Schools that own our building sets keep asking for a small wheeled robot kit for coding lessons. Pupils bolt it together, program it from a browser, and take it apart again for the next class. They should be able to make it notice a wall, or a 30 mm step, that it drives squarely into, judge short distances, and hold a heading. Plan on 3,000 kits a year.

It has to build onto the existing sets, which use M4 screws on an 8 mm square grid. It carries a Raspberry Pi 3 B (85 x 56 mm, holes on 58 x 49), because the lessons run on it, and the USB, network, video and audio sockets must stay reachable. The schools' servos are 6 V, so make the robot 6 V nominal. I want at least 15 spare places to plug in sensors and servos, and room for 0.2 kg of extra modules. It should do at least 0.3 m/s and run 1.5 hours on a charge at about 7 W average, then charge overnight from a USB supply. Its shelf slot is 180 mm wide, 200 long and 135 high, leads included. Keep it under 750 g without extras. It will hit walls at full speed every day, and somebody will lean on top of it with 100 N. One press must stop the wheels, whatever the pupil's program is doing.

Works cost should stay near €120 a kit, with tooling spread over three years. We have the usual trade set-up: machining, printing, laser cutting, presses and brakes, welding and moulding in house or nearby, and regular suppliers for castings, extrusions, rubber, plating and electronics.

**Design reasoning**

## What the classroom does to it

I size for 0.67 kg of robot plus 0.2 kg of modules. A 70 mm tyre at 100 rpm gives π × 0.07 × 100/60 = 0.37 m/s.

- **Wall at full speed:** ½ × 0.87 × 0.37² = 60 mJ to absorb. I take 190 N on the bumper as the proof load.
- **Low step:** 40 N on the bumper, 28 mm above the floor.
- **Hand on the lid:** 100 N. In the middle of the lid, the axle takes 69 % of it, so with the robot's weight each driven wheel sees about 38 N.
- **Stalled motors:** 0.35 N m at each wheel.

## Fitting it all in the shelf slot

| Choice | Taken | Alternative | Why it loses |
|---|---|---|---|
| Drive | two driven wheels and a swivel castor | four driven wheels | two more gearmotors add cost, 90 g and 2.2 A of stall current; the tyres scrub in every turn, which spoils the heading |
| Battery | under the deck, between the motors | on the deck, under the controller | the touch module fills the room there, so the 19.7 mm tray would lift the lead loops from about 120 to 140 mm; the limit is 135 |
| Deck | 1.5 mm aluminium | 1.5 mm steel | the deck goes from 64 to 187 g and the robot to about 793 g; the limit is 750 |
| Feeling a wall | plate on a sliding rod | hinged flap | a flap struck near its hinge hardly moves; a slide travels the same at any height |

The deck is 112 x 152 mm with 242 grid holes and one 14 mm cable hole. Its 12 mm rails carry a further row of holes each, where the corner plates bolt on. A separate front wall gives pupils a low mounting face.

The controller stands on 16 mm standoffs. The 14.5 mm touch module and the flat leads pass beneath it, and the end sockets open above the tyres.

## Driving straight without encoders

Ramping to full speed in 0.3 s takes 0.87 × 1.22 = 1.06 N. With about 0.4 N of rolling drag, each wheel needs 1.46 × 0.035/2 = 0.026 N m. The gearmotor is rated at 0.12 and stalls at 0.35. I buy it without an encoder, which serves the cost aim; the gyro holds the heading.

Each motor's lugs bolt to a forked bracket of 2 mm sheet under the deck. With the hand in the middle of the lid, the bracket carries 38 N × 21.5 mm = 817 N mm. Across the upper lug holes that is 817/15.4 = 53 MPa, against a yield of 193. A hand on the lid's front corner puts about 82 N on one wheel, and then the bracket sees 82 × 21.5/15.4 = 114 MPa. In the deck's 1.5 mm sheet it would see about 200, just over yield.

The wheel pushes onto the motor's 25-tooth spline, and one M3 screw holds it. At stall the spline carries 0.35/0.0028 = 125 N, which is 5 N a tooth on about 1 mm² of ABS.

The castor swivels freely on its own ball race, 86 mm behind the axle. It carries about a fifth of the weight (estimate).

A rear corner of the lid lies outside the line from driven wheel to castor, so 100 N there tips the robot. A nylon glide under each rear corner of the deck catches it. The glide ends 3 mm above the floor and stands at least 36 mm outside that line, so the tilt stops at 3/36 = 0.083 rad. The lid's corner, 96 mm up, has then leaned out by 96 × 0.083 = 8 mm. It starts 13 mm inside the line from wheel to glide, so the robot rests there, with about half the load on the glide. With a gap of 6 mm the corner would lean out 16 mm, and the robot would go over.

## A bumper that must not jam

The plate is 24 x 72 mm and reaches down to 26 mm above the floor, so it meets a 30 mm step. It sits on a hub at the end of a 4 mm steel rod. The rod slides in a U bracket whose two ends are 34.5 mm apart, centre to centre. A collar behind the bracket is the forward stop and presses the touch switch, which closes at 1.2 mm and 1 N. The spring in the switch returns the slide.

A push 34 mm below the rod presses it against both holes. With grease (friction 0.15) the push needed is 1/(1 − 2 × 0.15 × 34/34.5) = 1.4 N. The tyres give about 5 N × 0.4 = 2 N. At a dry friction of 0.5 it would take 69 N, far more than the tyres give, so the grease is part of the design.

After 2.5 mm a rubber washer meets the bracket and squeezes about 0.8 mm in a full-speed hit without extra modules (estimate). At 190 N the bracket's fold sees 190 × 7.75/8.85 = 166 MPa. The low step puts 40 × 18/4.28 = 168 MPa across a row of holes in the plate. In 5052 that leaves little for the holes, so the plate is 7075; it is flat and needs no folding.

## Pieces and how they are made

| Pieces | Material | Process | What it asks of the shape |
|---|---|---|---|
| Deck, front wall | 5052-H32 | turret punched in clusters, folded | one hole size on a regular grid, but for the deck's cable hole |
| Corner plates, motor brackets, bumper bracket | 5052-H32 | stamped; brackets then folded | small blanks for a light press |
| Bumper plate | 7075-T6 | turret punched | flat |
| Bumper hub, collar | 6061-T6 | turned, drilled and tapped | round, from bar |
| Glides | PA6 | turned, drilled and tapped | round, from bar |
| Wheels | ABS | injection moulded | two slides for the rim groove |
| Tyres | natural rubber | compression moulded | parts in its middle plane |
| Sensor bases, distance cover, case base, battery tray | ABS | injection moulded | 1° draft |
| Gyro, touch and case covers | PC | injection moulded | side openings by slide, or open to the seam |
| Battery pad | foam | die cut | flat |
| Four kinds of circuit board | FR4 | etched, reflowed | clamped by the housings |

Cost decides two of these. One sensor base mould serves all three modules, 9,000 a year. The deck is punched with a small cluster tool, because a die of its size with 242 holes is hard to pay back at 3,000 a year.

## Power, ports and leads

Five AA nickel-metal-hydride cells give 6 V and 2 Ah. The lid has 27 plug windows, of which the robot uses six. Sensor and motor plugs carry a rib, so each seats only one way round. Analog and digital ports share one shape, so those two can still be swapped, as can the two motor plugs. The battery plug latches.

The flat leads arch over the lid, drop behind the case and run forward under it. Motor and battery leads go down through a rubber grommet with a 10 mm bore.

The start button also stops the robot. Every press clears a latch that cuts both motor bridges without software. The wheels then coast, as there is no brake.

Gearmotors, castor, battery, computer, switches, plugs, standoffs and fasteners are bought.

## Building it and taking it apart

1. Fit the grommet, motor brackets, standoffs and glides to the deck, then the corner plates and front wall.
2. Screw on the bumper bracket. Bottom the greased rod in its collar, then add washer, hub and plate.
3. Rivet on the closed sensor modules and bolt in the motors. A flat of each of their square nuts lies beside the motor case, so no spanner is needed there.
4. Add battery tray, castor, controller and wheels, and the plugs last.

The push rivets are removable. Four of them release the battery tray.

## Check against the brief

| Target | Verdict |
|---|---|
| 180 x 200 x 135 mm | met: 161 over the wheels, 182 from bumper screw heads to trailing castor, about 120 over the leads |
| Under 750 g | met on an estimate of 670 g; to be weighed |
| 0.3 m/s | met: 0.37 m/s at the motor's rated 100 rpm |
| 6 V; 1.5 h at 7 W | 6 V met by five 1.2 V cells; 12 Wh/7 W = 1.7 h, to be tested |
| Overnight USB charge | to be tested: 0.3 A falling to 0.1 A |
| 0.2 kg of modules | met on the rear deck, and included in the drive sums; missed at the front edge: 1.3 × 96 − 2 × 50 = 25 N mm holds the tail down, and slowing down takes 1.06 N × about 50 mm = 53 N mm, so the ramp must be over twice as long or modules kept off that edge |
| M4 on 8 mm grid; computer sockets reachable | met: 4.2 mm holes at 8 mm; USB and network open to the left, video and audio to the front, 69 mm behind the bumper plate |
| 15 spare ports | met: 21 |
| Notices a wall or 30 mm step, squarely met | wall met: level with the rod it takes 1 N of the tyres' 2 N; step to be tested: the plate starts at 26 mm, but a push that low needs 1.4 N of the tyres' 2 N |
| Distance and heading | sensors fitted; to be tested |
| Full-speed wall hits | to be tested: 166 MPa at proof load is near yield, and if its screws loosen, the bracket's front row of holes sees 190 × 7.75/4.13 = 357 MPa, over the yield of 193. The bracket needs 2.5 mm sheet, which brings that row to 190 × 7.25/11.5 = 120 MPa |
| 100 N on the lid | to be tested on the deck where brackets and glides load it, the lid between its windows, the case base and the motors' output bushes. The motor brackets see 53 MPa with the hand in the middle and 114 with it on the lid's front corner, against a yield of 193. On a rear corner of the lid, 100 N tips the robot by about 5°, and a glide catches it |
| One press stops the wheels | provided by the latch; to be tested |
| Rebuilt for each class; browser lessons | rebuilding to be tested: locking patches and push rivets wear, so the spares per kit have to be set; the browser software isn't in the model yet |
| €120 | not costed: parts, labour and tooling over 9,000 kits must be summed before release; served by the shared sensor base, punched deck, and bought motors without encoders |

Trade-offs, of which the grease stays open:

- The bumper is only 24 mm wide. A wall more than about 25° off square meets a chassis corner first.
- The slide depends on its grease. Above a friction of about 0.25 a step goes unnoticed, and rebuilding wipes the rod, so the bracket needs bushes that run dry.
- There is no separate emergency stop.
- A cable or sill more than 3 mm high can catch on a glide, in reverse or when crossed at a slant.

design.py (build123d, millimetres) builds the pieces and their assembly, and ends with product, the parts list, where each made piece names the folder of its shop programs. Its other words: bodies: what moves as one, the first standing still; joins: how the copies of a body hold; joints: a tree, each at 0 in the pose drawn; stops: copies that meet at the end of a range; followers: pushed along until they touch; rolls: how it runs on the floor; cables: drawn only; order: each copy with the way it comes from, and how far; show: about six seconds of the product at work; along: threaded on before the wire is fixed; bends: pressed aside as the other moves; carries: the load of its use; yearly: how many are made in a year; spec: the ratings, loads, sizes and flows of such a product; drives: what moves each axis; tools: tool points with their payload. Part 1 of 2:

FILE: design.py
"""Two-wheeled classroom robot: a chassis of grid plates, two gearmotors, a castor, a bumper, three sensors and a controller."""
import math

from build123d import *


# Building grid: square, holes for M4
PITCH, HOLE = 8, 4.2
SHEET, BEND_R, CORNER_R = 1.5, 1.5, 4

# Chassis
DECK_COLS, DECK_ROWS = 13, 19
DECK_W, DECK_L = (DECK_COLS + 1) * PITCH, DECK_ROWS * PITCH
DECK_Y, DECK_Z = 66, 52
DECK_TOP = DECK_Z + SHEET
RAIL_H = 12
RAIL_Z = DECK_Z + PITCH
FIRST_ROW = DECK_Y - (DECK_ROWS - 1) * PITCH / 2
WALL_ROWS, WALL_Z = 5, 28
CORNER_GRID, BUMPER_GRID = (3, 5), (3, 9)
CABLE_Y, CABLE_HOLE = FIRST_ROW + 16 * PITCH, 14  # motor and battery leads go down through the deck behind the controller
GROMMET_D, GROMMET_BORE, GROMMET_LIP = 18, 10, 1.5  # every plug passes its bore

# Wheel drives: standard servo case, lug holes 48 x 10, spline 5.9 with 25 teeth
AXLE_Y, AXLE_Z, MOUNT_X = 40, 35, 54.5
MOTOR_L, MOTOR_W, MOTOR_IN, MOTOR_OUT, SHAFT_OFFSET = 40, 20, 26.5, 11, 10
LUG_PITCH, LUG_L, LUG_T = (48, 10), 55, 3.5
BOSS_D, BOSS_TOP = 13, 13
SPLINE_D, SPLINE_ROOT, SPLINE_TEETH, SPLINE_TOP = 5.9, 5.3, 25, 17.5
BRACKET_L, BRACKET_FLANGE, BRACKET_LEG, BRACKET_T = 72, 26.5, 26, 2  # thicker than the deck, for a hand on the lid's front corner
BRACKET_COLS = (32, 40)
FORK_W, FORK_TOP = MOTOR_L + 0.5, DECK_Z - AXLE_Z - MOTOR_W / 2 - 0.25
MOTOR_Y = AXLE_Y + SHAFT_OFFSET

# Wheels, about their middle plane
WHEEL_X, WHEEL_TURN = 76, -14
TYRE_D, TYRE_W, TYRE_EDGE = 70, 9, 3
TYRE_STRETCH = 1.4  # the bore is moulded 2 % under the rim
RIM_D, RIM_W, RECESS_D, WEB = 62, 9.2, 53, 2.4
GROOVE_W, GROOVE_DEPTH = 3, 2
HUB_D, HUB_END, HUB_FLOOR, HUB_BORE = 10, -8, 1.5, 6
HUB_RIB, HUB_RIB_R = 1.4, 13  # four ribs on the inner face
SOCKET_TOP = MOUNT_X + SPLINE_TOP - WHEEL_X
WHEEL_HOLES = [(i * PITCH, j * PITCH) for i in range(-2, 3) for j in range(-2, 3) if 1 < i * i + j * j < 8]

# Bumper
ROD_D, ROD_L, ROD_Z = 4, 55, 62
BUMPER_Y = -31
GUIDE_L, GUIDE_W, GUIDE_H, GUIDE_R = 36, 23.6, 14.5, 5
GUIDE_HOLE = 4.5  # the outer holes give the two screw tips play for the tolerances of hub and bracket
GUIDE_ROWS = [FIRST_ROW + k * PITCH for k in range(3)]
BUMPER_HUB_D, BUMPER_HUB_T = 22, 6.5
HUB_Y, COLLAR_Y = BUMPER_Y + SHEET, GUIDE_L / 2
BUFFER_D, BUFFER_BORE, BUFFER_T = 10, 3.9, 2.5  # a rubber washer behind the hub
BUFFER_SQUEEZE = 0.8  # by a wall met at full speed: 46 mJ, about 100 N
TRAVEL = -GUIDE_L / 2 - HUB_Y - BUMPER_HUB_T - BUFFER_T + BUFFER_SQUEEZE
COLLAR_D, COLLAR_L, ROD_BORE, EDGE, LEAD_IN = 10, 8, 4.1, 0.4, 0.3
COLLAR_DEPTH = BUMPER_Y + ROD_L - COLLAR_Y  # the rod bottoms in the collar, and its other end is flush with the plate
COLLAR_SCREW_Z = COLLAR_L - COLLAR_DEPTH / 2

# Sensor modules: four holes on a 24 square; like the bumper's bracket they are 0.4 under their room on the grid, to fit side by side
MODULE, MODULE_HOLES, MODULE_FLANGE, MODULE_SEAM, MODULE_WALL = 31.6, 24, 2.2, 5, 1.3
MODULE_H, TOUCH_H = 12, 14.5
LOBE, LOBE_R = 7.4, 1.5
MODULE_SCREW_X, MODULE_SEAT, SMALL_BOARD_T = 9.5, 2.1, 1.2
MODULE_GAP = 0.25  # the seam stays open, so that the screws always clamp the board
BOARD_SEAT = MODULE_SEAM - SMALL_BOARD_T
TONGUE, TONGUE_H = 1.1, 1.4
LEAD_NOTCH, LEAD_PADS_Y, LEAD_PITCH = (6.6, 1.8), 10.5, 2
RIB, GRIP_Y, GRIP_GAP = 1.2, 12.6, 1.1  # a rib in each cover pinches the lead on the board
EYE_D, EYE_X, EYE_Z, EYE_LEGS_Y = 3.1, 2.5, 7.4, -7.3
BLIND_Y = -10.6
BUTTON_D, BUTTON_Z, BUTTON_OUT = 5, 9, 4.2
BUTTON_HOLE = BUTTON_D + 0.5
SWITCH_BODY, SWITCH_FRONT, STEM, STEM_SOCKET = (7, 11, 7.8), -6, 2.8, 3
SWITCH_TRAVEL = 5  # more than the button stands out: in a fall the collar lands on the cover before the switch bottoms
DISTANCE_AT, GYRO_AT, TOUCH_AT = (28, 6), (-28, 6), (-4, 46)
PILOT, SMALL_CLEAR, SMALL_BORE, SMALL_BOSS = 1.7, 2.5, 4.6, 4.6  # for 2.2 thread-forming screws
DRAFT, PRESS, ROOT_R = 1, 0.06, 0.5  # of mouldings: draft, interference of a push fit, inside corners

# Controller, with heights from the underside of its base
STANDOFF_L, STANDOFF_AF = 16, 6
CASE_Y, CASE_Z = 70, DECK_TOP + STANDOFF_L
CASE_L, CASE_W, CASE_R, CASE_WALL = 89.4, 60.4, 3, 1.5
FLANGE_W, FLANGE_T, FLANGE_HOLES, CASE_FLOOR = 80, 3, (80, 72), 2
SEAM, LID, LOW_LID, STEP_X, STEP_RUN = 9, 26.5, 24.5, 22, 3
CASE_SEAT = 3.3
CASE_GAP = 0.4  # the seam stays open, so that the screws always clamp the boards
TAB_W, TAB_H, TAB_PLAY, TAB_PITCH = 6, 1.5, 0.2, 36  # two tabs on the rear wall and two on the card end locate the cover
CASE_CORE, CASE_CORE_D = (-42.4, 56), 2.4  # pockets that thin the two solid corners
SCOOP = (16, 18, 5)  # lets a fingertip in under the memory card
PANEL_DEPTH, VIDEO_PANEL, AUDIO_PANEL_D = 0.4, (19, 15), 9  # shallow recesses round the front sockets
# Raspberry Pi 3 B: 85 x 56, holes 2.75 on 58 x 49, USB sockets 16 high
PI_L, PI_W, PI_T, PI_Z, PI_HOLE = 85, 56, 1.4, 5, 2.75
PI_TOP = PI_Z + PI_T
PI_HOLES = [(x, y) for x in (-39, 19) for y in (-24.5, 24.5)]
VIDEO_X, AUDIO_X, POWER_X, NETWORK_Y, USB_Y = -10.5, 11, -31.9, -17.75, (1, 19)
VIDEO, NETWORK, USB, MICRO_USB = (15, 11, 6.4), (21, 16, 13.5), (17, 14.4, 16), (7.6, 5.6, 2.7)
AUDIO_D, PORT_PLAY, CARD = 6, 0.5, (15, 11, 0.8)
POWER_OUT, POWER_PLAY = 1.2, 0.2  # the power socket stands past the board's edge, in a pocket of the base's wall
GPIO_AT, PIN_PITCH, PIN, HEADER_BASE, PIN_L = (-10, 24.5), 2.54, 0.64, 2.5, 6
SPACER_L, SPACER_D, SPACER_BORE, SOCKET_H = 9, 5, 2.7, 5.7
IO_L, IO_T, IO_X = 65, 1.6, -10
IO_Z = PI_TOP + SPACER_L
IO_TOP = IO_Z + IO_T
PLUG_L, PLUG_PLAY = 14, 0.3
KEY = 1  # a rib on each sensor and motor plug, which lets it seat only on a port of its own kind, one way round
# With its latch, the plug enters no other window of the lid
INLET, INLET_PITCH, LATCH_POCKET = (3.5, 5.9, 9.9), 2.5, (2.9, 5.2)
INLET_PLUG, SILO, SILO_L, LATCH, LATCH_GAP, BARB = (3.2, 5.4), 2, 7, (0.8, 3), 0.4, 0.4
START_AT, DISH, DISH_Z = (-28, -24), (11, 9.5), 23
CHARGE_X, CHARGE_WINDOW = 11, (8.6, 5.2)
PORT_X = [-2.5 - 2 * PIN_PITCH * k for k in range(8)]
PORT_Y = (-12, -1.3, 8.1, 16.3)
# Port: x, y, pins
PORTS = {
    **{f"I2C{k}": (PORT_X[k], PORT_Y[0], 4) for k in range(4)},
    **{f"S{k}": (PORT_X[k + 4], PORT_Y[0], 3) for k in range(4)},
    **{f"D{k}": (PORT_X[k], PORT_Y[1], 3) for k in range(8)},
    **{f"A{k}": (PORT_X[k], PORT_Y[2], 3) for k in range(8)},
    "M0": (PORT_X[0], PORT_Y[3], 2), "M1": (PORT_X[1], PORT_Y[3], 2), "BAT": (PORT_X[4], PORT_Y[3], 2),
}

# Battery: five AA cells, 72 x 51 x 14.5; the tray takes a pack of 73 x 52, and the foam pad is squeezed by a third
PACK_L, PACK_W, PACK_T, PACK_Y = 72, 51, 14.5, 69
TRAY_L, TRAY_W, TRAY_H, TRAY_WALL = 77, 55.2, 19.7, 1.2
TRAY_RIVETS = [(-8, 26), (8, 26), (-32, 98), (32, 98)]
TRAY_NOTCH = (7, 11)
PAD, PAD_R, PAD_Y = (40, 40, 6), 3, 84

# Swivel castor
CASTOR_Y, CASTOR_Z, CASTOR_HOLES, CASTOR_PLATE = 126, DECK_Z - STANDOFF_L, (32, 24), (40, 32, 1.5)
CASTOR_D, CASTOR_W, TRAIL = 25, 12, 10
CASTOR_DROP = CASTOR_Z - CASTOR_D / 2

# Glides under the rear corners of the deck catch the robot when a hand tips it; from a gap of about 5 it would go over
GLIDE_D, GLIDE_GAP, GLIDE_TAP = 8, 3, 8
GLIDE_L = DECK_Z - GLIDE_GAP

WIRE, RIVET_HEAD, SQUARE_NUT = 1.4, 7.8, (7, 7, 2.2)
ON_FLOOR = (Align.CENTER, Align.CENTER, Align.MIN)
HANGING = (Align.CENTER, Align.CENTER, Align.MAX)


def row(count, pitch=PITCH):
    return [(k - (count - 1) / 2) * pitch for k in range(count)]


def corners(length, width):
    return [(x, y) for x in row(2, length) for y in row(2, width)]


def lean(height):
    return height * math.tan(math.radians(DRAFT))


def turned(points):
    """A body of revolution about z, from (radius, z) points."""
    with BuildPart() as body:
        with BuildSketch(Plane.XZ):
            Polygon(*points, align=None)
        revolve(axis=Axis.Z)
    return body.part


def rounded(length, width, radius):
    with BuildSketch() as outline:
        RectangleRounded(length, width, radius)
    return outline.sketch


def drafted(outline, start, end, radius=0.0):
    """The outline, raised from height start to end, narrowing by the mould's draft; radius rounds the far end."""
    with BuildPart() as body:
        extrude(Plane.XY.offset(start) * outline, amount=end - start)
        draft(body.faces().filter_by(Plane.XY, reverse=True), Plane((0, 0, start), z_dir=(0, 0, end - start)), DRAFT)
        if radius:
            fillet(body.edges().group_by(Axis.Z)[-1 if end > start else 0], radius)
    return body.part


# ---------------------------------------------------------------- grid plates

def channel(width, length, height, radius, columns, rows, leg_holes, spared=()):
    """A perforated web on z = 0 with a flange folded up at each side; spared: places of the grid that get no hole."""
    with BuildPart() as plate:
        with BuildSketch(Plane.XZ):
            with Locations((0, height)):
                RectangleRounded(width, 2 * height, BEND_R + SHEET)
                RectangleRounded(width - 2 * SHEET, 2 * (height - SHEET), BEND_R, mode=Mode.SUBTRACT)
            Rectangle(width, height, align=(Align.CENTER, Align.MIN), mode=Mode.INTERSECT)
        extrude(amount=length / 2, both=True)
        fillet(plate.edges().filter_by(Axis.X).group_by(Axis.Z)[-1], radius)
        with Locations([(x, y, SHEET) for x in columns for y in rows if (x, y) not in spared]):
            Hole(HOLE / 2, 2 * SHEET)
        with Locations([(0, y, leg_holes) for y in rows]):
            Cylinder(HOLE / 2, 2 * width, rotation=(0, 90, 0), mode=Mode.SUBTRACT)
    return plate.part


DECK = dict(width=DECK_W, length=DECK_L, height=RAIL_H, radius=CORNER_R, columns=row(DECK_COLS), rows=row(DECK_ROWS), leg_holes=PITCH)
WALL = dict(DECK, length=WALL_ROWS * PITCH, rows=row(WALL_ROWS))
GUIDE = dict(width=GUIDE_L, length=GUIDE_W, height=GUIDE_H, radius=GUIDE_R, columns=GUIDE_ROWS, rows=row(3), leg_holes=ROD_Z - DECK_TOP)
CABLE_WAY = (0, CABLE_Y - DECK_Y)
ROUND_CABLE_WAY = [(x, y) for x in DECK["columns"] for y in DECK["rows"] if math.dist((x, y), CABLE_WAY) <= PITCH]


def make_deck():
    with BuildPart() as deck:
        add(channel(**DECK, spared=ROUND_CABLE_WAY))
        with Locations((*CABLE_WAY, SHEET)):
            Hole(CABLE_HOLE / 2, 2 * SHEET)
    return deck.part


def make_grommet():
    bore, neck, lip = GROMMET_BORE / 2, CABLE_HOLE / 2, GROMMET_D / 2
    with BuildPart() as grommet:
        with BuildSketch(Plane.XZ) as section:
            Polygon((bore, -GROMMET_LIP), (lip, -GROMMET_LIP), (lip, 0), (neck, 0), (neck, SHEET), (lip, SHEET), (lip, SHEET + GROMMET_LIP), (bore, SHEET + GROMMET_LIP), align=None)
            fillet(section.vertices().group_by(Axis.Y)[0] + section.vertices().group_by(Axis.Y)[-1], 1)
        revolve(axis=Axis.Z)
    return grommet.part


def make_front_wall():
    return channel(**WALL)


def make_bumper_bracket():
    with BuildPart() as bracket:
        add(channel(**GUIDE))
        with Locations([(0, y, GUIDE["leg_holes"]) for y in row(2, 2 * PITCH)]):
            Cylinder(GUIDE_HOLE / 2, 2 * GUIDE_L, rotation=(0, 90, 0), mode=Mode.SUBTRACT)
    return bracket.part


def flat_plate(columns, rows):
    with BuildPart() as plate:
        with BuildSketch():
            RectangleRounded(columns * PITCH, rows * PITCH, CORNER_R)
            with GridLocations(PITCH, PITCH, columns, rows):
                Circle(HOLE / 2, mode=Mode.SUBTRACT)
        extrude(amount=SHEET)
    return plate.part


def make_corner_plate():
    return flat_plate(*CORNER_GRID)


def make_bumper_plate():
    return flat_plate(*BUMPER_GRID)


BRACKET_HOLES = [(x - MOUNT_X, y) for x in BRACKET_COLS for y in row(BRACKET_L // PITCH)]
BRACKET_LUG_HOLES = [(y, z + AXLE_Z - DECK_Z) for y, z in corners(*LUG_PITCH)]


def make_motor_bracket():
    """An angle under the deck; its forked leg takes the gearmotor. The origin is on the outer corner of the fold."""
    with BuildPart() as bracket:
        with BuildSketch(Plane.XZ) as section:
            Rectangle(BRACKET_FLANGE, BRACKET_LEG, align=Align.MAX)
            with Locations((-BRACKET_T, -BRACKET_T)):
                Rectangle(BRACKET_FLANGE, BRACKET_LEG, align=Align.MAX, mode=Mode.SUBTRACT)
            fillet(section.vertices().sort_by_distance((-BRACKET_T, -BRACKET_T, 0))[0], BEND_R)
            fillet(section.vertices().sort_by_distance((0, 0, 0))[0], BEND_R + BRACKET_T)
        extrude(amount=BRACKET_L / 2, both=True)
        fillet(bracket.edges().filter_by(Axis.Z).group_by(Axis.X)[0] + bracket.edges().filter_by(Axis.X).group_by(Axis.Z)[0], CORNER_R)
        with BuildSketch():
            with Locations(BRACKET_HOLES):
                Circle(HOLE / 2)
        extrude(amount=-BRACKET_T, mode=Mode.SUBTRACT)
        with BuildSketch(Plane.YZ):
            with Locations((0, -FORK_TOP)):
                RectangleRounded(FORK_W, BRACKET_LEG, BRACKET_T / 2, align=(Align.CENTER, Align.MAX))
            with Locations(BRACKET_LUG_HOLES):
                Circle(HOLE / 2)
        extrude(amount=-BRACKET_T, mode=Mode.SUBTRACT)
    return bracket.part


# ---------------------------------------------------------------- bumper slide

def make_bumper_hub():
    """Takes the plate on two M4 screws and the rod under an M3 set screw."""
    with BuildPart() as hub:
        Cylinder(BUMPER_HUB_D / 2, BUMPER_HUB_T, align=ON_FLOOR)
        chamfer(hub.edges().filter_by(GeomType.CIRCLE), EDGE)
        Hole(ROD_BORE / 2)
        chamfer([e for e in hub.edges().filter_by(GeomType.CIRCLE) if e.radius < ROD_D], LEAD_IN)
        with Locations((-PITCH, 0), (PITCH, 0)):
            Hole(4 / 2)
        with BuildSketch(Plane.XZ):
            with Locations((0, BUMPER_HUB_T / 2)):
                Circle(3 / 2)
        extrude(amount=BUMPER_HUB_D, mode=Mode.SUBTRACT)
    return hub.part


def make_bumper_collar():
    """The forward stop, a cap on the rod's end; its closed face, on z = 0, presses the touch button."""
    with BuildPart() as collar:
        Cylinder(COLLAR_D / 2, COLLAR_L, align=ON_FLOOR)
        chamfer(collar.edges().filter_by(GeomType.CIRCLE), EDGE)
        with Locations((0, 0, COLLAR_L)):
            Hole(ROD_BORE / 2, COLLAR_DEPTH)
        chamfer([e for e in collar.edges().group_by(Axis.Z)[-1] if e.radius < ROD_D], LEAD_IN)
        with BuildSketch(Plane.XZ):
            with Locations((0, COLLAR_SCREW_Z)):
                Circle(3 / 2)
        extrude(amount=COLLAR_D, mode=Mode.SUBTRACT)
    return collar.part


def make_bumper_buffer():
    """The rear stop; it grips the rod."""
    with BuildPart() as buffer:
        Cylinder(BUFFER_D / 2, BUFFER_T, align=ON_FLOOR)
        Hole(BUFFER_BORE / 2)
    return buffer.part


# ---------------------------------------------------------------- wheels and drives

def spline_points(tight=0.0):
    steps = 2 * SPLINE_TEETH
    return [Vector(((SPLINE_ROOT if k % 2 else SPLINE_D) - tight) / 2, 0).rotate(Axis.Z, 360 * k / steps) for k in range(steps)]


def hub_ribs():
    height = -HUB_END - WEB / 2 - 1
    with BuildPart() as ribs:
        with BuildSketch(Plane.XY.offset(-WEB / 2)):
            Rectangle(2 * HUB_RIB_R + 1, HUB_RIB)
            Rectangle(HUB_RIB, 2 * HUB_RIB_R + 1)
        extrude(amount=-height, taper=DRAFT)
        with Locations((0, 0, -WEB / 2)):
            Cone(HUB_D / 2 - 0.5, HUB_RIB_R, height, align=HANGING, mode=Mode.INTERSECT)
    return ribs.part


def make_wheel():
    """A dished disc with grid holes, a grooved rim and a splined hub; +z points away from the robot."""
    rim, recess, side, web = RIM_D / 2, RECESS_D / 2, RIM_W / 2, WEB / 2
    seat = SOCKET_TOP + HUB_FLOOR
    with BuildPart() as wheel:
        with BuildSketch(Plane.XZ) as section:
            outer_half = [(recess - lean(side), web), (recess, side), (rim, side), (rim, GROOVE_W / 2 + 0.05), (rim - GROOVE_DEPTH, GROOVE_W / 2 - 0.05)]
            Polygon((0, web), *outer_half, *[(r, -z) for r, z in outer_half[::-1]],
                    (HUB_D / 2 + lean(-HUB_END), -web), (HUB_D / 2, HUB_END), (0, HUB_END), align=None)
            fillet([v for v in section.vertices() if HUB_D / 2 - 1 < v.X < recess + 1], 0.5)
        revolve(axis=Axis.Z)
        add(hub_ribs())
        with Locations(WHEEL_HOLES):
            Hole(HOLE / 2)
        with Locations((0, 0, seat)):
            Cone(HUB_BORE / 2, HUB_BORE / 2 + lean(web - seat), web - seat, align=ON_FLOOR, mode=Mode.SUBTRACT)
        Hole(3.2 / 2)
        with BuildSketch(Plane.XY.offset(HUB_END)):
            Polygon(*spline_points(PRESS), align=None)
        extrude(amount=SOCKET_TOP - HUB_END, mode=Mode.SUBTRACT)
        with Locations((0, 0, HUB_END)):
            Cone(SPLINE_D / 2 + 0.2, SPLINE_ROOT / 2 - 0.1, 0.6, align=ON_FLOOR, mode=Mode.SUBTRACT)
    return wheel.part


def make_tyre():
    """A rounded tread with a rib that lies in the rim's groove."""
    rim, side = (RIM_D - TYRE_STRETCH) / 2, TYRE_W / 2
    with BuildPart() as tyre:
        with BuildSketch(Plane.XZ) as section:
            half = [(rim - GROOVE_DEPTH + 0.5, GROOVE_W / 2 - 0.15), (rim, GROOVE_W / 2 - 0.05), (rim, side), (TYRE_D / 2, side)]
            Polygon(*half, *[(r, -z) for r, z in half[::-1]], align=None)
            fillet(section.vertices().group_by(Axis.X)[-1], TYRE_EDGE)
        revolve(axis=Axis.Z)
    return tyre.part


def make_gearmotor_case():
    """The origin is on the shaft, in the plane that the lugs bear on."""
    with BuildPart() as case:
        with BuildSketch(Plane.XY.offset(-MOTOR_IN)):
            with Locations((SHAFT_OFFSET, 0)):
                RectangleRounded(MOTOR_L, MOTOR_W, 1.2)
        extrude(amount=MOTOR_IN + MOTOR_OUT)
        chamfer(case.edges().group_by(Axis.Z)[0] + case.edges().group_by(Axis.Z)[-1], 0.6)
        for seam in (-MOTOR_IN + 5, LUG_T + 1.5):
            with BuildSketch(Plane.XY.offset(seam)):
                with Locations((SHAFT_OFFSET, 0)):
                    Rectangle(MOTOR_L + 2, MOTOR_W + 2)
                    RectangleRounded(MOTOR_L - 0.6, MOTOR_W - 0.6, 1, mode=Mode.SUBTRACT)
            extrude(amount=0.3, mode=Mode.SUBTRACT)
        with BuildSketch():
            with Locations((SHAFT_OFFSET, 0)):
                RectangleRounded(LUG_L, MOTOR_W - 1, 1.5)
                with GridLocations(*LUG_PITCH, 2, 2):
                    Circle(HOLE / 2, mode=Mode.SUBTRACT)
                with GridLocations(LUG_L, LUG_PITCH[1], 2, 2):
                    Rectangle(LUG_L - LUG_PITCH[0], 1.8, mode=Mode.SUBTRACT)
        extrude(amount=LUG_T)
        with BuildSketch(Plane.XZ):
            Polygon(*[(SHAFT_OFFSET + x, z) for x, z in ((-LUG_L / 2 + 1, LUG_T), (LUG_L / 2 - 1, LUG_T), (MOTOR_L / 2 - 1, LUG_T + 3), (1 - MOTOR_L / 2, LUG_T + 3))], align=None)
        extrude(amount=0.7, both=True)
        with Locations((0, 0, MOTOR_OUT)):
            Cylinder(BOSS_D / 2, BOSS_TOP - MOTOR_OUT, align=ON_FLOOR)
            with Locations((SHAFT_OFFSET, 0)):
                Cylinder(4.5, 1, align=ON_FLOOR)
        with Locations((0, 0, LUG_T)):
            Cylinder(6.05 / 2, BOSS_TOP, align=ON_FLOOR, mode=Mode.SUBTRACT)
        with Locations([(SHAFT_OFFSET + x, y, -MOTOR_IN) for x, y in corners(MOTOR_L - 6, MOTOR_W - 6)]):
            Cylinder(1.8, 1, align=ON_FLOOR, mode=Mode.SUBTRACT)
    return case.part


def make_gearmotor_output():
    with BuildPart() as shaft:
        with Locations((0, 0, LUG_T + 0.05)):
            Cylinder(6 / 2, BOSS_TOP - LUG_T, align=ON_FLOOR)
        with BuildSketch(Plane.XY.offset(BOSS_TOP)):
            Polygon(*spline_points(), align=None)
        extrude(amount=SPLINE_TOP - BOSS_TOP)
        add(turned([(0, 0), (4, 0), (4, SPLINE_TOP - 1.5), (2.5, SPLINE_TOP), (0, SPLINE_TOP)]), mode=Mode.INTERSECT)
        with Locations((0, 0, SPLINE_TOP)):
            Hole(3 / 2, 6)
    return shaft.part


def make_castor_plate():
    with BuildPart() as plate:
        with BuildSketch():
            RectangleRounded(*CASTOR_PLATE[:2], CORNER_R)
            with GridLocations(*CASTOR_HOLES, 2, 2):
                Circle(HOLE / 2, mode=Mode.SUBTRACT)
        extrude(amount=-CASTOR_PLATE[2])
        add(turned([(0, -1), (12, -1), (10.5, -4), (2.5, -4), (2.5, -5.6), (4, -5.6), (4, -6.8), (0, -6.8)]))
    return plate.part


def make_castor_fork():
    with BuildPart() as fork:
        with BuildSketch(Plane.YZ):
            with BuildLine():
                Polyline((-9, -5), (9, -5))
                CenterArc((TRAIL, -CASTOR_DROP), 4.5, 0, 360)
            make_hull()
        extrude(amount=CASTOR_W / 2 + 1.8, both=True)
        Box(CASTOR_W + 0.6, 80, 80, mode=Mode.SUBTRACT)
        add(turned([(2.55, -4.05), (12, -4.05), (12.5, -5.55), (2.55, -5.55)]))
        with Locations((0, TRAIL, -CASTOR_DROP)):
            Cylinder(2, CASTOR_W + 5, rotation=(0, 90, 0))
    return fork.part


def make_castor_wheel():
    with BuildPart() as wheel:
        Cylinder(CASTOR_D / 2, CASTOR_W)
        fillet(wheel.edges().filter_by(GeomType.CIRCLE), 2.5)
        Hole(4.1 / 2)
    return wheel.part


def make_glide():
    """A post with its tapped end on z = 0 and a tapered foot."""
    radius, drilled = GLIDE_D / 2, GLIDE_TAP + 3
    return turned([(2, 0), (radius, 0), (radius, GLIDE_L - 2), (radius - 2, GLIDE_L), (0, GLIDE_L), (0, drilled), (1.65, drilled), (1.65, GLIDE_TAP), (2, GLIDE_TAP)])


# ---------------------------------------------------------------- sensor modules

def cross(inset=0.0, reach_x=None):
    """The module's outline: four lobes between the hollows for the rivet heads."""
    reach, lobe = MODULE / 2 - inset, LOBE - inset
    with BuildSketch() as outline:
        Rectangle(2 * (reach_x or reach), 2 * lobe)
        Rectangle(2 * lobe, 2 * reach)
        hollows = [v for v in outline.vertices() if max(abs(v.X), abs(v.Y)) < lobe + 0.1]
        fillet(hollows, MODULE_HOLES / 2 - lobe)
        tips = [v for v in outline.vertices() if max(abs(v.X), abs(v.Y)) > MODULE_HOLES / 2 + 0.1]
        fillet(tips, max(LOBE_R - inset, 0.5))
    return outline.sketch


MODULE_SCREWS = [(-MODULE_SCREW_X, 0), (MODULE_SCREW_X, 0)]


def make_sensor_base():
    inside, rim = MODULE / 2 - MODULE_WALL, MODULE_SEAM - MODULE_GAP
    with BuildPart() as base:
        with BuildSketch():
            RectangleRounded(MODULE, MODULE, 3)
            with GridLocations(MODULE_HOLES, MODULE_HOLES, 2, 2):
                Circle(HOLE / 2, mode=Mode.SUBTRACT)
        extrude(amount=MODULE_FLANGE)
        add(drafted(cross(), MODULE_FLANGE, rim))
        add(drafted(cross(MODULE_WALL), rim, MODULE_WALL), mode=Mode.SUBTRACT)
        # Two tongues locate the cover
        with BuildSketch(Plane.XY.offset(MODULE_WALL)):
            with GridLocations(2 * inside - TONGUE - 0.3, 1, 2, 1):
                Rectangle(TONGUE, 2 * (LOBE - MODULE_WALL) - 0.6)
        extrude(amount=MODULE_SEAM + TONGUE_H - MODULE_WALL, taper=DRAFT / 2)
        with BuildSketch(Plane.XY.offset(MODULE_WALL)):
            with GridLocations(2 * inside, 1, 2, 1):
                Rectangle(1, 2 * (LOBE - MODULE_WALL) + 0.6)
        extrude(amount=rim - MODULE_WALL, taper=DRAFT / 2)
        with BuildSketch(Plane.XY.offset(MODULE_WALL)):
            with Locations(MODULE_SCREWS):
                Circle(SMALL_BORE / 2 + 1)
            with GridLocations(2 * inside - 3, 1, 2, 1):
                Rectangle(4, SMALL_BORE + 1)
        extrude(amount=BOARD_SEAT - MODULE_WALL)
        with Locations(MODULE_SCREWS):
            Cylinder(SMALL_BORE / 2, MODULE_SEAT, align=ON_FLOOR, mode=Mode.SUBTRACT)
            Hole(SMALL_CLEAR / 2)
    return base.part


def sensor_shell(height):
    return drafted(cross(0.05), MODULE_SEAM, height, 1)


def sensor_room(height):
    """The hollow of a cover, with the notch for the lead."""
    with BuildPart() as room:
        add(drafted(cross(MODULE_WALL), MODULE_SEAM, height - MODULE_WALL, 0.3))
        with Locations((0, MODULE / 2 - 1, MODULE_SEAM)):
            Box(LEAD_NOTCH[0], 2, LEAD_NOTCH[1], align=ON_FLOOR)
    return room.part


def sensor_cover(height, windows=()):
    """windows: (x, z, diameter) in the front lobe."""
    depth = height - MODULE_WALL - MODULE_SEAM
    with BuildPart() as cover:
        add(sensor_shell(height))
        add(sensor_room(height), mode=Mode.SUBTRACT)
        with BuildSketch(Plane.XY.offset(height - MODULE_WALL)):
            with Locations(MODULE_SCREWS):
                Circle(SMALL_BOSS / 2)
        extrude(amount=-depth, taper=DRAFT)
        with BuildSketch(Plane.XY.offset(height - MODULE_WALL + 0.3)):
            with Locations((0, GRIP_Y)):
                Rectangle(2 * LOBE - MODULE_WALL, RIB)
        extrude(amount=GRIP_GAP - depth - 0.3, taper=DRAFT / 2)
        with Locations([(x, y, MODULE_SEAM) for x, y in MODULE_SCREWS]):
            Cone(PILOT / 2 + lean(depth) / 4, PILOT / 2 - lean(depth) / 3, depth, align=ON_FLOOR, mode=Mode.SUBTRACT)
        for x, z, d in windows:
            with Locations((x, -MODULE / 2, z)):
                Cylinder(d / 2, 4 * MODULE_WALL, rotation=(90, 0, 0), mode=Mode.SUBTRACT)
    return cover.part


EYES = [(-EYE_X, EYE_Z, EYE_D), (EYE_X, EYE_Z, EYE_D)]
BUTTON_WINDOW = [(0, BUTTON_Z, BUTTON_HOLE)]


def make_distance_cover():
    with BuildPart() as cover:
        add(sensor_cover(MODULE_H, EYES))
        with BuildSketch(Plane.XY.offset(MODULE_H - MODULE_WALL + 0.3)):
            with Locations((0, BLIND_Y)):
                Rectangle(RIB, MODULE / 2 + BLIND_Y - MODULE_WALL / 2, align=(Align.CENTER, Align.MAX))
        extrude(amount=MODULE_SEAM + MODULE_WALL - MODULE_H - 0.3, taper=DRAFT / 2)
    return cover.part


def make_gyro_cover():
    return sensor_cover(MODULE_H)


def make_touch_cover():
    return sensor_cover(TOUCH_H, BUTTON_WINDOW)


def sensor_board():
    """The three modules' boards share one outline"""
    with BuildPart() as board:
        with BuildSketch():
            add(cross(MODULE_WALL + 0.4, MODULE / 2 - MODULE_WALL - TONGUE - 0.4))
            with Locations(MODULE_SCREWS):
                Circle(SMALL_CLEAR / 2, mode=Mode.SUBTRACT)
        extrude(amount=SMALL_BOARD_T)
    return board.part


def make_distance_board():
    return sensor_board()


def make_gyro_board():
    return sensor_board()


def make_touch_board():
    return sensor_board()


def make_eye():
    """A 3 mm lamp or phototransistor that lies along -y, its legs bent down to the board."""
    axis = EYE_Z - MODULE_SEAM
    with BuildPart() as eye:
        with BuildSketch(Plane.XY.offset(axis)):
            with BuildLine():
                Polyline((0, -1.7), (1.9, -1.7), (1.9, -2.7), (1.5, -2.7), (1.5, -5.4))
                RadiusArc((1.5, -5.4), (0, -6.9), 1.5)
                Line((0, -6.9), (0, -1.7))
            make_face()
        revolve(axis=Axis((0, 0, axis), (0, 1, 0)))
        with GridLocations(PIN_PITCH, 1, 2, 1):
            Box(0.5, 0.5, axis + 0.25, align=ON_FLOOR)
            with Locations((0, -1, axis)):
                Box(0.5, 2, 0.5)
    return eye.part


def make_touch_switch():
    """Its two pins, which go through the board, are left off"""
    with BuildPart() as switch:
        Box(*SWITCH_BODY, align=(Align.CENTER, Align.MIN, Align.MIN))
        with Locations((0, 0, BUTTON_Z - MODULE_SEAM)):
            Box(STEM + 0.1, 2 * (SWITCH_BODY[1] - 2), STEM + 0.1, mode=Mode.SUBTRACT)
    return switch.part


def make_touch_stem():
    with BuildPart() as stem:
        with Locations((0, -SWITCH_TRAVEL - STEM_SOCKET, BUTTON_Z - MODULE_SEAM)):
            Box(STEM, STEM_SOCKET + SWITCH_BODY[1] - 2, STEM, align=(Align.CENTER, Align.MIN, Align.CENTER))
    return stem.part


def make_touch_button():
    """The cap, from its tip on z = 0."""
    length = MODULE / 2 + BUTTON_OUT + SWITCH_FRONT - SWITCH_TRAVEL
    with BuildPart() as cap:
        Cylinder(BUTTON_D / 2, length, align=ON_FLOOR)
        fillet(cap.edges().sort_by(Axis.Z)[0], 0.8)
        with Locations((0, 0, length)):
            Box(STEM - PRESS, STEM - PRESS, STEM_SOCKET, align=HANGING, mode=Mode.SUBTRACT)
    return cap.part


# ---------------------------------------------------------------- controller

def gate_cut(width, low, high):
    """A window open to the seam, with draft: from height low (its closed end) to high."""
    half, wide = width / 2, width / 2 + lean(abs(high - low))
    return [(-half, low), (half, low), (wide, high), (-wide, high)]


FRONT = Plane.XZ.offset(CASE_W / 2 - CASE_WALL - 1)
PANELS = Plane.XZ.offset(CASE_W / 2 - PANEL_DEPTH)
REAR = Plane.XZ.offset(-CASE_W / 2 + CASE_WALL + 1)
SOCKET_END = Plane.YZ.offset(CASE_L / 2 - CASE_WALL - 1)
CARD_END = Plane.YZ.offset(-CASE_L / 2 + CASE_WALL + 1)
END_PORTS = [(NETWORK_Y, NETWORK), (USB_Y[0], USB), (USB_Y[1], USB)]


def seam_tabs(play=0.0, headroom=0.0):
    """The base's tabs or, with play and headroom, their notches in the cover."""
    with BuildPart() as tabs:
        for wall in (REAR, CARD_END):
            with BuildSketch(wall):
                with GridLocations(TAB_PITCH, 1, 2, 1):
                    Polygon(*gate_cut(TAB_W + 2 * play, SEAM + TAB_H + headroom, SEAM - 2 * CASE_GAP), align=None)
            extrude(amount=-CASE_WALL - 2)
    return tabs.part


def make_case_base():
    rim, top = SEAM - CASE_GAP, SEAM + TAB_H
    with BuildPart() as base:
        with BuildSketch():
            RectangleRounded(CASE_L + 2 * lean(SEAM), FLANGE_W, CORNER_R)
        extrude(amount=FLANGE_T, taper=DRAFT)
        with BuildSketch():
            RectangleRounded(CASE_L + 2 * lean(SEAM), CASE_W + 2 * lean(SEAM), CASE_R)
        extrude(amount=top, taper=DRAFT)
        with BuildPart(mode=Mode.SUBTRACT):
            with Locations((0, 0, rim)):
                Box(2 * CASE_L, 2 * CASE_W, SEAM, align=ON_FLOOR)
            add(seam_tabs(), mode=Mode.SUBTRACT)
        add(drafted(rounded(CASE_L - 2 * CASE_WALL, CASE_W - 2 * CASE_WALL, CASE_R - CASE_WALL), top, CASE_FLOOR, ROOT_R), mode=Mode.SUBTRACT)
        # Pads under the computer's holes, tied to the walls
        with BuildSketch(Plane.XY.offset(CASE_FLOOR)):
            for x, y in PI_HOLES:
                to_end = 1.2 if x < 0 else 0
                with Locations((x - to_end / 2, y + math.copysign(0.6, y))):
                    RectangleRounded(7.4 + to_end, 8.6, 1.5)
        extrude(amount=PI_Z - CASE_FLOOR, taper=DRAFT)
        with Locations(PI_HOLES):
            Cone(SMALL_BORE / 2 + lean(CASE_SEAT), SMALL_BORE / 2, CASE_SEAT, align=ON_FLOOR, mode=Mode.SUBTRACT)
            Hole(SMALL_CLEAR / 2)
        with Locations([(CASE_CORE[0], y) for y in row(2, CASE_CORE[1])]):
            Cone(CASE_CORE_D / 2 + lean(CASE_SEAT), CASE_CORE_D / 2, CASE_SEAT, align=ON_FLOOR, mode=Mode.SUBTRACT)
        with GridLocations(2 * PITCH, FLANGE_HOLES[1], FLANGE_HOLES[0] // (2 * PITCH) + 1, 2):
            Hole(HOLE / 2)
        with BuildSketch(FRONT):
            with Locations((VIDEO_X, 0)):
                Polygon(*gate_cut(VIDEO[0] + 3 * PORT_PLAY, PI_TOP - 0.8, SEAM), align=None)
            with Locations((AUDIO_X, PI_TOP + AUDIO_D / 2)):
                Circle(AUDIO_D / 2 + PORT_PLAY)
        extrude(amount=CASE_WALL + 2, mode=Mode.SUBTRACT)
        with BuildSketch(FRONT):
            with Locations((POWER_X, 0)):
                Polygon(*gate_cut(MICRO_USB[0] + 3 * PORT_PLAY, PI_TOP - PORT_PLAY, SEAM), align=None)
        extrude(amount=PI_W / 2 + POWER_OUT + POWER_PLAY + FRONT.origin.Y, mode=Mode.SUBTRACT)
        with BuildSketch(PANELS):
            with Locations((VIDEO_X, 0)):
                Polygon(*gate_cut(VIDEO_PANEL[0], FLANGE_T + 0.5, SEAM), align=None)
            with Locations((AUDIO_X, PI_TOP + AUDIO_D / 2)):
                Circle(AUDIO_PANEL_D / 2)
        extrude(amount=1, mode=Mode.SUBTRACT)
        with BuildSketch(SOCKET_END):
            for y, size in END_PORTS:
                with Locations((y, 0)):
                    Polygon(*gate_cut(size[1] + 2 * PORT_PLAY, PI_TOP - PORT_PLAY, SEAM), align=None)
        extrude(amount=CASE_WALL + 2, mode=Mode.SUBTRACT)
        with Locations((-CASE_L / 2, 0)):
            add(drafted(rounded(*SCOOP), top, 0), mode=Mode.SUBTRACT)
    return base.part


def lid_body(inset):
    """The cover's stepped shape with the dish for the start button: outside (0) or inside (the wall)."""
    step = STEP_X - inset * 0.3
    with BuildPart() as body:
        with BuildSketch(Plane.XY.offset(SEAM)):
            RectangleRounded(CASE_L - 2 * inset, CASE_W - 2 * inset, CASE_R - inset)
        extrude(amount=LID - inset - SEAM, taper=DRAFT)
        with BuildSketch(Plane.XZ):
            Polygon((step, LID - inset), (step + STEP_RUN, LOW_LID - inset), (CASE_L, LOW_LID - inset), (CASE_L, LID + 1), (step, LID + 1), align=None)
        extrude(amount=CASE_W, both=True, mode=Mode.SUBTRACT)
        rim = [e for e in body.edges() if e.bounding_box().min.Z > LOW_LID - inset - 0.1 and (abs(e.center().Y) > 1 or abs(e.center().X) > STEP_X + 2 * STEP_RUN)]
        fillet(rim, ROOT_R if inset else 1.4)
        with BuildSketch(Plane.XY.offset(DISH_Z - inset)):
            with Locations((START_AT[0], -CASE_W / 2)):
                RectangleRounded(DISH[0] + 1.4 * inset, 2 * DISH[1] + 1.4 * inset, 1 + inset)
        extrude(amount=LID - DISH_Z + 1, taper=-20, mode=Mode.SUBTRACT)
    return body.part


def cover_gates():
    """The socket windows and tab notches, open to the seam. The computer's own power socket stays shut off: it is fed through its header."""
    with BuildPart() as gates:
        with BuildSketch(FRONT):
            with Locations((VIDEO_X, 0)):
                Polygon(*gate_cut(VIDEO[0] + 3 * PORT_PLAY, PI_TOP + VIDEO[2] + PORT_PLAY, SEAM), align=None)
            with Locations((POWER_X, 0)):
                Polygon(*gate_cut(MICRO_USB[0] + 3 * PORT_PLAY, SEAM + 1, SEAM), align=None)
            with Locations((AUDIO_X, PI_TOP + AUDIO_D / 2)):
                Circle(AUDIO_D / 2 + PORT_PLAY)
                Rectangle(AUDIO_D + 2 * PORT_PLAY, AUDIO_D, align=(Align.CENTER, Align.MAX))
        extrude(amount=CASE_WALL + 2)
        with BuildSketch(SOCKET_END):
            for y, size in END_PORTS:
                with Locations((y, 0)):
                    Polygon(*gate_cut(size[1] + PORT_PLAY, PI_TOP + size[2] + 0.3, SEAM), align=None)
        extrude(amount=CASE_WALL + 2)
        add(seam_tabs(TAB_PLAY, CASE_GAP))
    return gates.part


def front_recesses(depth):
    """The charging socket's window in its panel, the strip from there down to the audio socket, and the video socket's panel."""
    with BuildPart() as recesses:
        with Locations((CHARGE_X, -CASE_W / 2 + CASE_WALL + 1, IO_TOP + 1.5)):
            Box(CHARGE_WINDOW[0], depth, CHARGE_WINDOW[1], align=(Align.CENTER, Align.MAX, Align.CENTER))
            with Locations((0, -CASE_WALL - 0.4, 0)):
                Box(CHARGE_WINDOW[0] + 2.4, depth, CHARGE_WINDOW[1] + 2.4, align=(Align.CENTER, Align.MAX, Align.CENTER))
        with BuildSketch(PANELS):
            with Locations((CHARGE_X, SEAM)):
                Rectangle(AUDIO_PANEL_D, IO_TOP - SEAM, align=(Align.CENTER, Align.MIN))
            with Locations((VIDEO_X, SEAM)):
                Rectangle(VIDEO_PANEL[0] + 2 * lean(SEAM - FLANGE_T), VIDEO_PANEL[1] - SEAM, align=(Align.CENTER, Align.MIN))
        extrude(amount=depth)
    return recesses.part


def key_place(pins):
    """Beside the last pin of an I2C plug, and in the middle of the others."""
    return -(PIN_PITCH + KEY) / 2, row(pins, PIN_PITCH)[-1] if pins == 4 else 0


def inlet_outline(play=0.0):
    """The battery header with the pocket for the latch."""
    with BuildSketch() as outline:
        Rectangle(INLET[0] + 2 * play, INLET[1] + 2 * play)
        Rectangle(INLET[0] / 2 + LATCH_POCKET[0] + play, LATCH_POCKET[1] + 2 * play, align=(Align.MAX, Align.CENTER))
    return outline.sketch


def make_case_cover():
    with BuildPart() as cover:
        add(lid_body(0))
        add(lid_body(CASE_WALL), mode=Mode.SUBTRACT)
        with BuildSketch(Plane.XY.offset(LID - CASE_WALL + 0.5)):
            with Locations(PI_HOLES):
                Circle(SMALL_BOSS / 2)
        extrude(amount=IO_TOP - LID + CASE_WALL - 0.5, taper=DRAFT)
        with Locations([(x, y, IO_TOP) for x, y in PI_HOLES]):
            Cylinder(PILOT / 2, LID - CASE_WALL - IO_TOP, align=ON_FLOOR, mode=Mode.SUBTRACT)
        # Ribs behind the pillars between the sockets
        for (y0, a), (y1, b) in zip(END_PORTS, END_PORTS[1:]):
            with BuildSketch(Plane.XZ.offset(-(y0 + a[1] / 2 + y1 - b[1] / 2) / 2)):
                Polygon((CASE_L / 2 - 1, LOW_LID - 1), (CASE_L / 2 - 8, LOW_LID - 1), (CASE_L / 2 - 1, LOW_LID - 4.5), align=None)
            extrude(amount=0.6, both=True)
        add(cover_gates(), mode=Mode.SUBTRACT)
        add(front_recesses(5), mode=Mode.SUBTRACT)
        with BuildSketch(Plane.XY.offset(LID - CASE_WALL)):
            for name, (x, y, pins) in PORTS.items():
                with Locations((x, y)):
                    if name == "BAT":
                        add(inlet_outline(PLUG_PLAY))
                        continue
                    Rectangle(PIN_PITCH + 2 * PLUG_PLAY, pins * PIN_PITCH + 2 * PLUG_PLAY)
                    if not name.startswith("S"):  # servo plugs are plain
                        with Locations(key_place(pins)):
                            Rectangle(KEY + 2 * PLUG_PLAY, KEY + 2 * PLUG_PLAY)
        extrude(amount=CASE_WALL, mode=Mode.SUBTRACT)
        with Locations(START_AT):
            Hole(HOLE / 2)
    return cover.part


def make_io_board():
    """HAT outline: 65 x 56, on the computer's holes."""
    with BuildPart() as board:
        with BuildSketch():
            with Locations((IO_X, 0)):
                RectangleRounded(IO_L, PI_W, 3)
            with Locations(PI_HOLES):
                Circle(PI_HOLE / 2, mode=Mode.SUBTRACT)
        extrude(amount=IO_T)
    return board.part


def make_computer_board():
    with BuildPart() as board:
        with BuildSketch():
            RectangleRounded(PI_L, PI_W, 3)
            with Locations(PI_HOLES):
                Circle(PI_HOLE / 2, mode=Mode.SUBTRACT)
        extrude(amount=PI_T)
        for x, y, size in ((-15.5, 3, (14, 14, 1.2)), (14.5, 7, (9, 9, 1)), (2.5, -16.5, (3, 21, 5.5)), (-38.5, 0, (3, 21, 5.5))):
            with Locations((x, y, PI_T)):
                Box(*size, align=ON_FLOOR)
        with Locations((-PI_L / 2 + 1.5, 0, 0)):
            Box(12.5, 12.4, 1.4, align=(Align.MIN, Align.CENTER, Align.MAX))
        with Locations((-PI_L / 2, 0, -0.2)):
            Box(13, CARD[1] - PRESS, CARD[2], align=(Align.MIN, Align.CENTER, Align.MAX), mode=Mode.SUBTRACT)
    return board.part


def make_memory_card():
    with BuildPart() as card:
        Box(*CARD, align=(Align.MAX, Align.CENTER, Align.MAX))
    return card.part


SOCKET_ALIGN = (Align.MAX, Align.CENTER, Align.MIN)
USB_MOUTH, USB_LEVELS = (9, 12.6, 5.2), (1, 9.5)
NETWORK_MOUTH = (14, 13.6, 11)


def make_usb_socket():
    with BuildPart() as socket:
        Box(*USB, align=SOCKET_ALIGN)
        with Locations([(0, 0, z) for z in USB_LEVELS]):
            Box(*USB_MOUTH, align=SOCKET_ALIGN, mode=Mode.SUBTRACT)
    return socket.part


def make_usb_insert():
    with BuildPart() as insert:
        Box(*USB_MOUTH, align=SOCKET_ALIGN)
        with Locations((0, 0, 0.2)):
            Box(USB_MOUTH[0] - 1, USB_MOUTH[1] - 0.4, USB_MOUTH[2] - 0.4, align=SOCKET_ALIGN, mode=Mode.SUBTRACT)
        with Locations((-0.5, 0, 2.7)):
            Box(USB_MOUTH[0] - 1, 11, 1.8, align=SOCKET_ALIGN)
    return insert.part


def make_network_socket():
    with BuildPart() as socket:
        Box(*NETWORK, align=SOCKET_ALIGN)
        with Locations((0, 0, 0.5)):
            Box(*NETWORK_MOUTH, align=SOCKET_ALIGN, mode=Mode.SUBTRACT)
    return socket.part


def make_network_insert():
    with BuildPart() as insert:
        Box(*NETWORK_MOUTH, align=SOCKET_ALIGN)
        for width, low, height in ((11.8, 3.4, 7), (6.2, 1.8, 2), (4, 0.4, 2)):
            with Locations((0, 0, low)):
                Box(NETWORK_MOUTH[0] - 1, width, height, align=SOCKET_ALIGN, mode=Mode.SUBTRACT)
    return insert.part


def keyed_mouth(size, inset):
    """The outline of a video or small USB socket, with its two cut corners."""
    half, height = size[0] / 2 - inset, size[2] - inset
    cut = size[2] / 3
    return [(-half, height), (-half, inset + cut), (cut - half, inset), (half - cut, inset), (half, inset + cut), (half, height)]


def keyed_socket(size, wall):
    with BuildPart() as socket:
        with BuildSketch(Plane.XZ):
            Polygon(*keyed_mouth(size, 0), align=None)
        extrude(amount=-size[1])
        with BuildSketch(Plane.XZ):
            Polygon(*keyed_mouth(size, wall), align=None)
        extrude(amount=1 - size[1], mode=Mode.SUBTRACT)
    return socket.part


def make_video_socket():
    return keyed_socket(VIDEO, 0.5)


def make_small_usb_socket():
    return keyed_socket(MICRO_USB, 0.3)


def make_video_insert():
    with BuildPart() as insert:
        with BuildSketch(Plane.XZ.offset(-0.3)):
            Polygon(*keyed_mouth(VIDEO, 0.5), align=None)
        extrude(amount=1.3 - VIDEO[1])
        with BuildSketch(Plane.XZ):
            Polygon(*keyed_mouth(VIDEO, 0.7), align=None)
            with Locations((0, VIDEO[2] * 0.6)):
                Rectangle(11, 1.3, mode=Mode.SUBTRACT)
        extrude(amount=-7, mode=Mode.SUBTRACT)
    return insert.part


def make_audio_socket():
    with BuildPart() as socket:
        Box(7, 12.5, AUDIO_D, align=(Align.CENTER, Align.MIN, Align.MIN))
        with BuildSketch(Plane.XZ):
            with Locations((0, AUDIO_D / 2)):
                Circle(AUDIO_D / 2 - 0.05)
        extrude(amount=2.5)
        with Locations((0, 0, AUDIO_D / 2)):
            Cylinder(3.6 / 2, 20, rotation=(90, 0, 0), mode=Mode.SUBTRACT)
    return socket.part


def make_header(columns, rows):
    """Square pins at 2.54 pitch."""
    with BuildPart() as header:
        Box(columns * PIN_PITCH, rows * PIN_PITCH, HEADER_BASE, align=ON_FLOOR)
        with GridLocations(PIN_PITCH, PIN_PITCH, columns, rows):
            Box(PIN, PIN, HEADER_BASE + PIN_L, align=ON_FLOOR)
    return header.part


def make_pin_socket(columns, rows, height):
    """Its contacts grip square pins at 2.54 pitch."""
    with BuildPart() as socket:
        Box(columns * PIN_PITCH, rows * PIN_PITCH, height, align=ON_FLOOR)
        with GridLocations(PIN_PITCH, PIN_PITCH, columns, rows):
            Box(PIN - PRESS, PIN, min(PIN_L + 0.05, height - 0.3), align=ON_FLOOR, mode=Mode.SUBTRACT)
    return socket.part


def make_plug(pins):
    with BuildPart() as plug:
        add(make_pin_socket(1, pins, PLUG_L))
        with Locations(key_place(pins)):
            Box(KEY, KEY, PLUG_L, align=ON_FLOOR)
        with Locations((0, 0, PLUG_L)):
            with GridLocations(PIN_PITCH, PIN_PITCH, 1, pins):
                Box(1.8, 1.8, 3, align=HANGING, mode=Mode.SUBTRACT)
        with Locations((PIN_PITCH / 2, 0, PLUG_L - 5.5)):
            with GridLocations(PIN_PITCH, PIN_PITCH, 1, pins):
                Box(0.6, 1.4, 2, align=ON_FLOOR, mode=Mode.SUBTRACT)
    return plug.part


def make_battery_header():
    """Shrouded; its pins are left off"""
    with BuildPart() as header:
        extrude(inlet_outline(), amount=INLET[2])
        with Locations((0, 0, INLET[2])):
            with GridLocations(1, INLET_PITCH, 1, 2):
                Box(SILO - PRESS, SILO, SILO_L + 0.05, align=HANGING, mode=Mode.SUBTRACT)
            with Locations((-INLET[0] / 2, 0)):
                Box(LATCH_POCKET[0] - 0.5, LATCH_POCKET[1] - 1, SILO_L + 0.5, align=(Align.MAX, Align.CENTER, Align.MAX), mode=Mode.SUBTRACT)
            with Locations((-INLET[0] / 2, 0, 2 - SILO_L)):
                Box(2 * BARB + 0.2, LATCH[1] + 0.4, 2.5, align=HANGING, mode=Mode.SUBTRACT)
    return header.part


def make_battery_plug():
    """From the face that meets the header; the latch rocks on a bridge, and its barb hooks into the header's wall."""
    height, face, hook = HEADER_BASE + PLUG_L - INLET[2], -INLET[0] / 2 - LATCH_GAP, 1.9 - SILO_L
    with BuildPart() as plug:
        Box(*INLET_PLUG, height, align=ON_FLOOR)
        with GridLocations(1, INLET_PITCH, 1, 2):
            Box(SILO, SILO, SILO_L, align=HANGING)
            with Locations((0, 0, height)):
                Box(1.8, 1.8, 3, align=HANGING, mode=Mode.SUBTRACT)
        with BuildSketch(Plane.XZ):
            Polygon((face - LATCH[0], -SILO_L), (face, -SILO_L), (BARB - INLET[0] / 2, hook - 0.3), (BARB - INLET[0] / 2, hook), (face, hook),
                    (face, 0.5), (0, 0.5), (0, 1.5), (face, 1.5), (face, height - 1), (face - LATCH[0], height - 1), align=None)
        extrude(amount=LATCH[1] / 2, both=True)
    return plug.part

def make_start_button():
    with BuildPart() as button:
        Box(6, 6, 3.5, align=ON_FLOOR)
        Cylinder(3.5 / 2, 7, align=ON_FLOOR)
    return button.part


def make_spacer():
    with BuildPart() as spacer:
        Cylinder(SPACER_D / 2, SPACER_L, align=ON_FLOOR)
        Hole(SPACER_BORE / 2)
    return spacer.part


# ---------------------------------------------------------------- battery

def tray_room():
    """The pack's room below z = 0, with the notch for its lead."""
    with BuildPart() as room:
        add(drafted(rounded(TRAY_W - 2 * TRAY_WALL, TRAY_L - 2 * TRAY_WALL, 1), 0, TRAY_WALL - TRAY_H, ROOT_R))
        with BuildSketch(Plane.XZ.offset(-TRAY_L / 2 - 1)):
            Polygon(*gate_cut(TRAY_NOTCH[0], -TRAY_NOTCH[1], 0), align=None)
        extrude(amount=TRAY_WALL + 2)
    return room.part


def tray_shell():
    return drafted(rounded(TRAY_W, TRAY_L, 1 + TRAY_WALL), 0, -TRAY_H, TRAY_WALL + ROOT_R)


def make_battery_tray():
    ears = [(x, y - PACK_Y) for x, y in TRAY_RIVETS]
    with BuildPart() as tray:
        add(tray_shell())
        with BuildSketch():
            with Locations((0, ears[0][1] + 1)):
                RectangleRounded(2 * ears[1][0] + 10, 12, 2)
            with Locations((0, ears[2][1])):
                RectangleRounded(2 * ears[3][0] + 9, 9, 2)
        extrude(amount=-SHEET)
        add(tray_room(), mode=Mode.SUBTRACT)
        with Locations(ears):
            Hole(HOLE / 2)
        with BuildSketch(Plane.XY.offset(-TRAY_H)):
            with GridLocations(1, PACK_T, 1, 4):
                SlotOverall(TRAY_W - 20, HOLE)
        extrude(amount=TRAY_WALL, mode=Mode.SUBTRACT)
    return tray.part


def make_battery_pad():
    with BuildPart() as pad:
        with BuildSketch():
            RectangleRounded(*PAD[:2], PAD_R)
        extrude(amount=PAD[2])
    return pad.part


def make_battery():
    with BuildPart() as pack:
        with BuildSketch(Plane.YZ):
            with Locations((0, PACK_T / 2)):
                Rectangle(PACK_L - PACK_T, PACK_T - 2)
                with GridLocations((PACK_L - PACK_T) / 4, 1, 5, 1):
                    Circle(PACK_T / 2)
        extrude(amount=PACK_W / 2, both=True)
        chamfer(pack.faces().filter_by(Axis.X).edges(), 0.5)
    return pack.part


# ---------------------------------------------------------------- fasteners

def make_button_screw(length):
    """ISO 7380 M4."""
    with BuildPart() as screw:
        with BuildSketch(Plane.XZ):
            with BuildLine():
                Polyline((1.55, 2.2), (0, 2.2), (0, -length), (1.55, -length), (2, 0.48 - length), (2, 0), (3.8, 0), (3.8, 0.33))
                RadiusArc((3.8, 0.33), (1.55, 2.2), -4.2)
            make_face()
        revolve(axis=Axis.Z)
        with BuildSketch(Plane.XY.offset(2.2)):
            RegularPolygon(2.5 / 2, 6, major_radius=False)
        extrude(amount=-1.4, mode=Mode.SUBTRACT)
    return screw.part


def make_pan_screw(d, length, head_d, head_h, point):
    """Cross-recessed pan head; point is the length of the tip's cone."""
    with BuildPart() as screw:
        add(turned([(0, head_h), (0.3 * head_d, head_h), (head_d / 2, 0.5 * head_h), (head_d / 2, 0), (d / 2, 0), (d / 2, point - length), (max(d / 2 - point, 0.2), -length), (0, -length)]))
        with Locations((0, 0, head_h)):
            for turn in (0, 90):
                Box(0.5 * head_d, 0.25 * d, 0.6 * head_h, rotation=(0, 0, turn), align=HANGING, mode=Mode.SUBTRACT)
    return screw.part


def make_set_screw(length):
    """ISO 4026 M3."""
    with BuildPart() as screw:
        add(turned([(0, 0), (1.5, 0), (1.5, 0.36 - length), (1.15, -length), (0, -length)]))
        with BuildSketch():
            RegularPolygon(1.5 / 2, 6, major_radius=False)
        extrude(amount=-1.2, mode=Mode.SUBTRACT)
    return screw.part


def hexagon(across, length):
    """A hexagon with an M4 thread through it."""
    with BuildPart() as nut:
        with BuildSketch():
            RegularPolygon(across / 2, 6, major_radius=False)
        extrude(amount=length)
        add(turned([(2, 0), (across / 2 - 0.1, 0), (across / 2 + 0.7, 0.5), (across / 2 + 0.7, length - 0.5), (across / 2 - 0.1, length), (2, length)]), mode=Mode.INTERSECT)
    return nut.part


def make_nut():
    return hexagon(7, 3.2)


def make_square_nut():
    """DIN 562 M4, for the places where no spanner has room."""
    with BuildPart() as nut:
        Box(*SQUARE_NUT, align=ON_FLOOR)
        Hole(4 / 2)
    return nut.part


def make_standoff():
    return hexagon(STANDOFF_AF, STANDOFF_L)


def make_rod():
    return turned([(0, 0), (ROD_D / 2 - EDGE, 0), (ROD_D / 2, EDGE), (ROD_D / 2, ROD_L - EDGE), (ROD_D / 2 - EDGE, ROD_L), (0, ROD_L)])


def make_rivet(grip):
    """A nylon push rivet as set. The pin that spreads its four barbed legs is left off"""
    shank = HOLE / 2 - 0.05
    with BuildPart() as rivet:
        with BuildSketch(Plane.XZ):
            with BuildLine():
                Polyline((0, 1.7), (0, -grip - 3.2), (1.6, -grip - 3.2), (HOLE / 2 + 0.35, -grip - 0.6), (HOLE / 2 + 0.35, -grip), (shank, -grip), (shank, 0), (RIVET_HEAD / 2, 0), (RIVET_HEAD / 2, 0.4))
                TangentArc((0, 1.7), (RIVET_HEAD / 2, 0.4), tangent=(1, 0))
            make_face()
        revolve(axis=Axis.Z)
        with Locations((0, 0, -0.4)):
            for turn in (0, 90):
                Box(1, RIVET_HEAD, grip + 4, rotation=(0, 0, turn), align=HANGING, mode=Mode.SUBTRACT)
    return rivet.part


# ---------------------------------------------------------------- places

def facing(origin, way, x_dir=None):
    """A place whose z points along way."""
    return Plane(origin, x_dir=x_dir or ((1, 0, 0) if way[0] == 0 else (0, 1, 0)), z_dir=way).location


UP, DOWN, FORE, AFT = (0, 0, 1), (0, 0, -1), (0, -1, 0), (0, 1, 0)
SIDES = (1, -1)  # left, right
CASE = Location((0, CASE_Y, CASE_Z))
MODULES = [Location((*at, DECK_TOP)) for at in (DISTANCE_AT, GYRO_AT, TOUCH_AT)]
DISTANCE, GYRO, TOUCH = MODULES
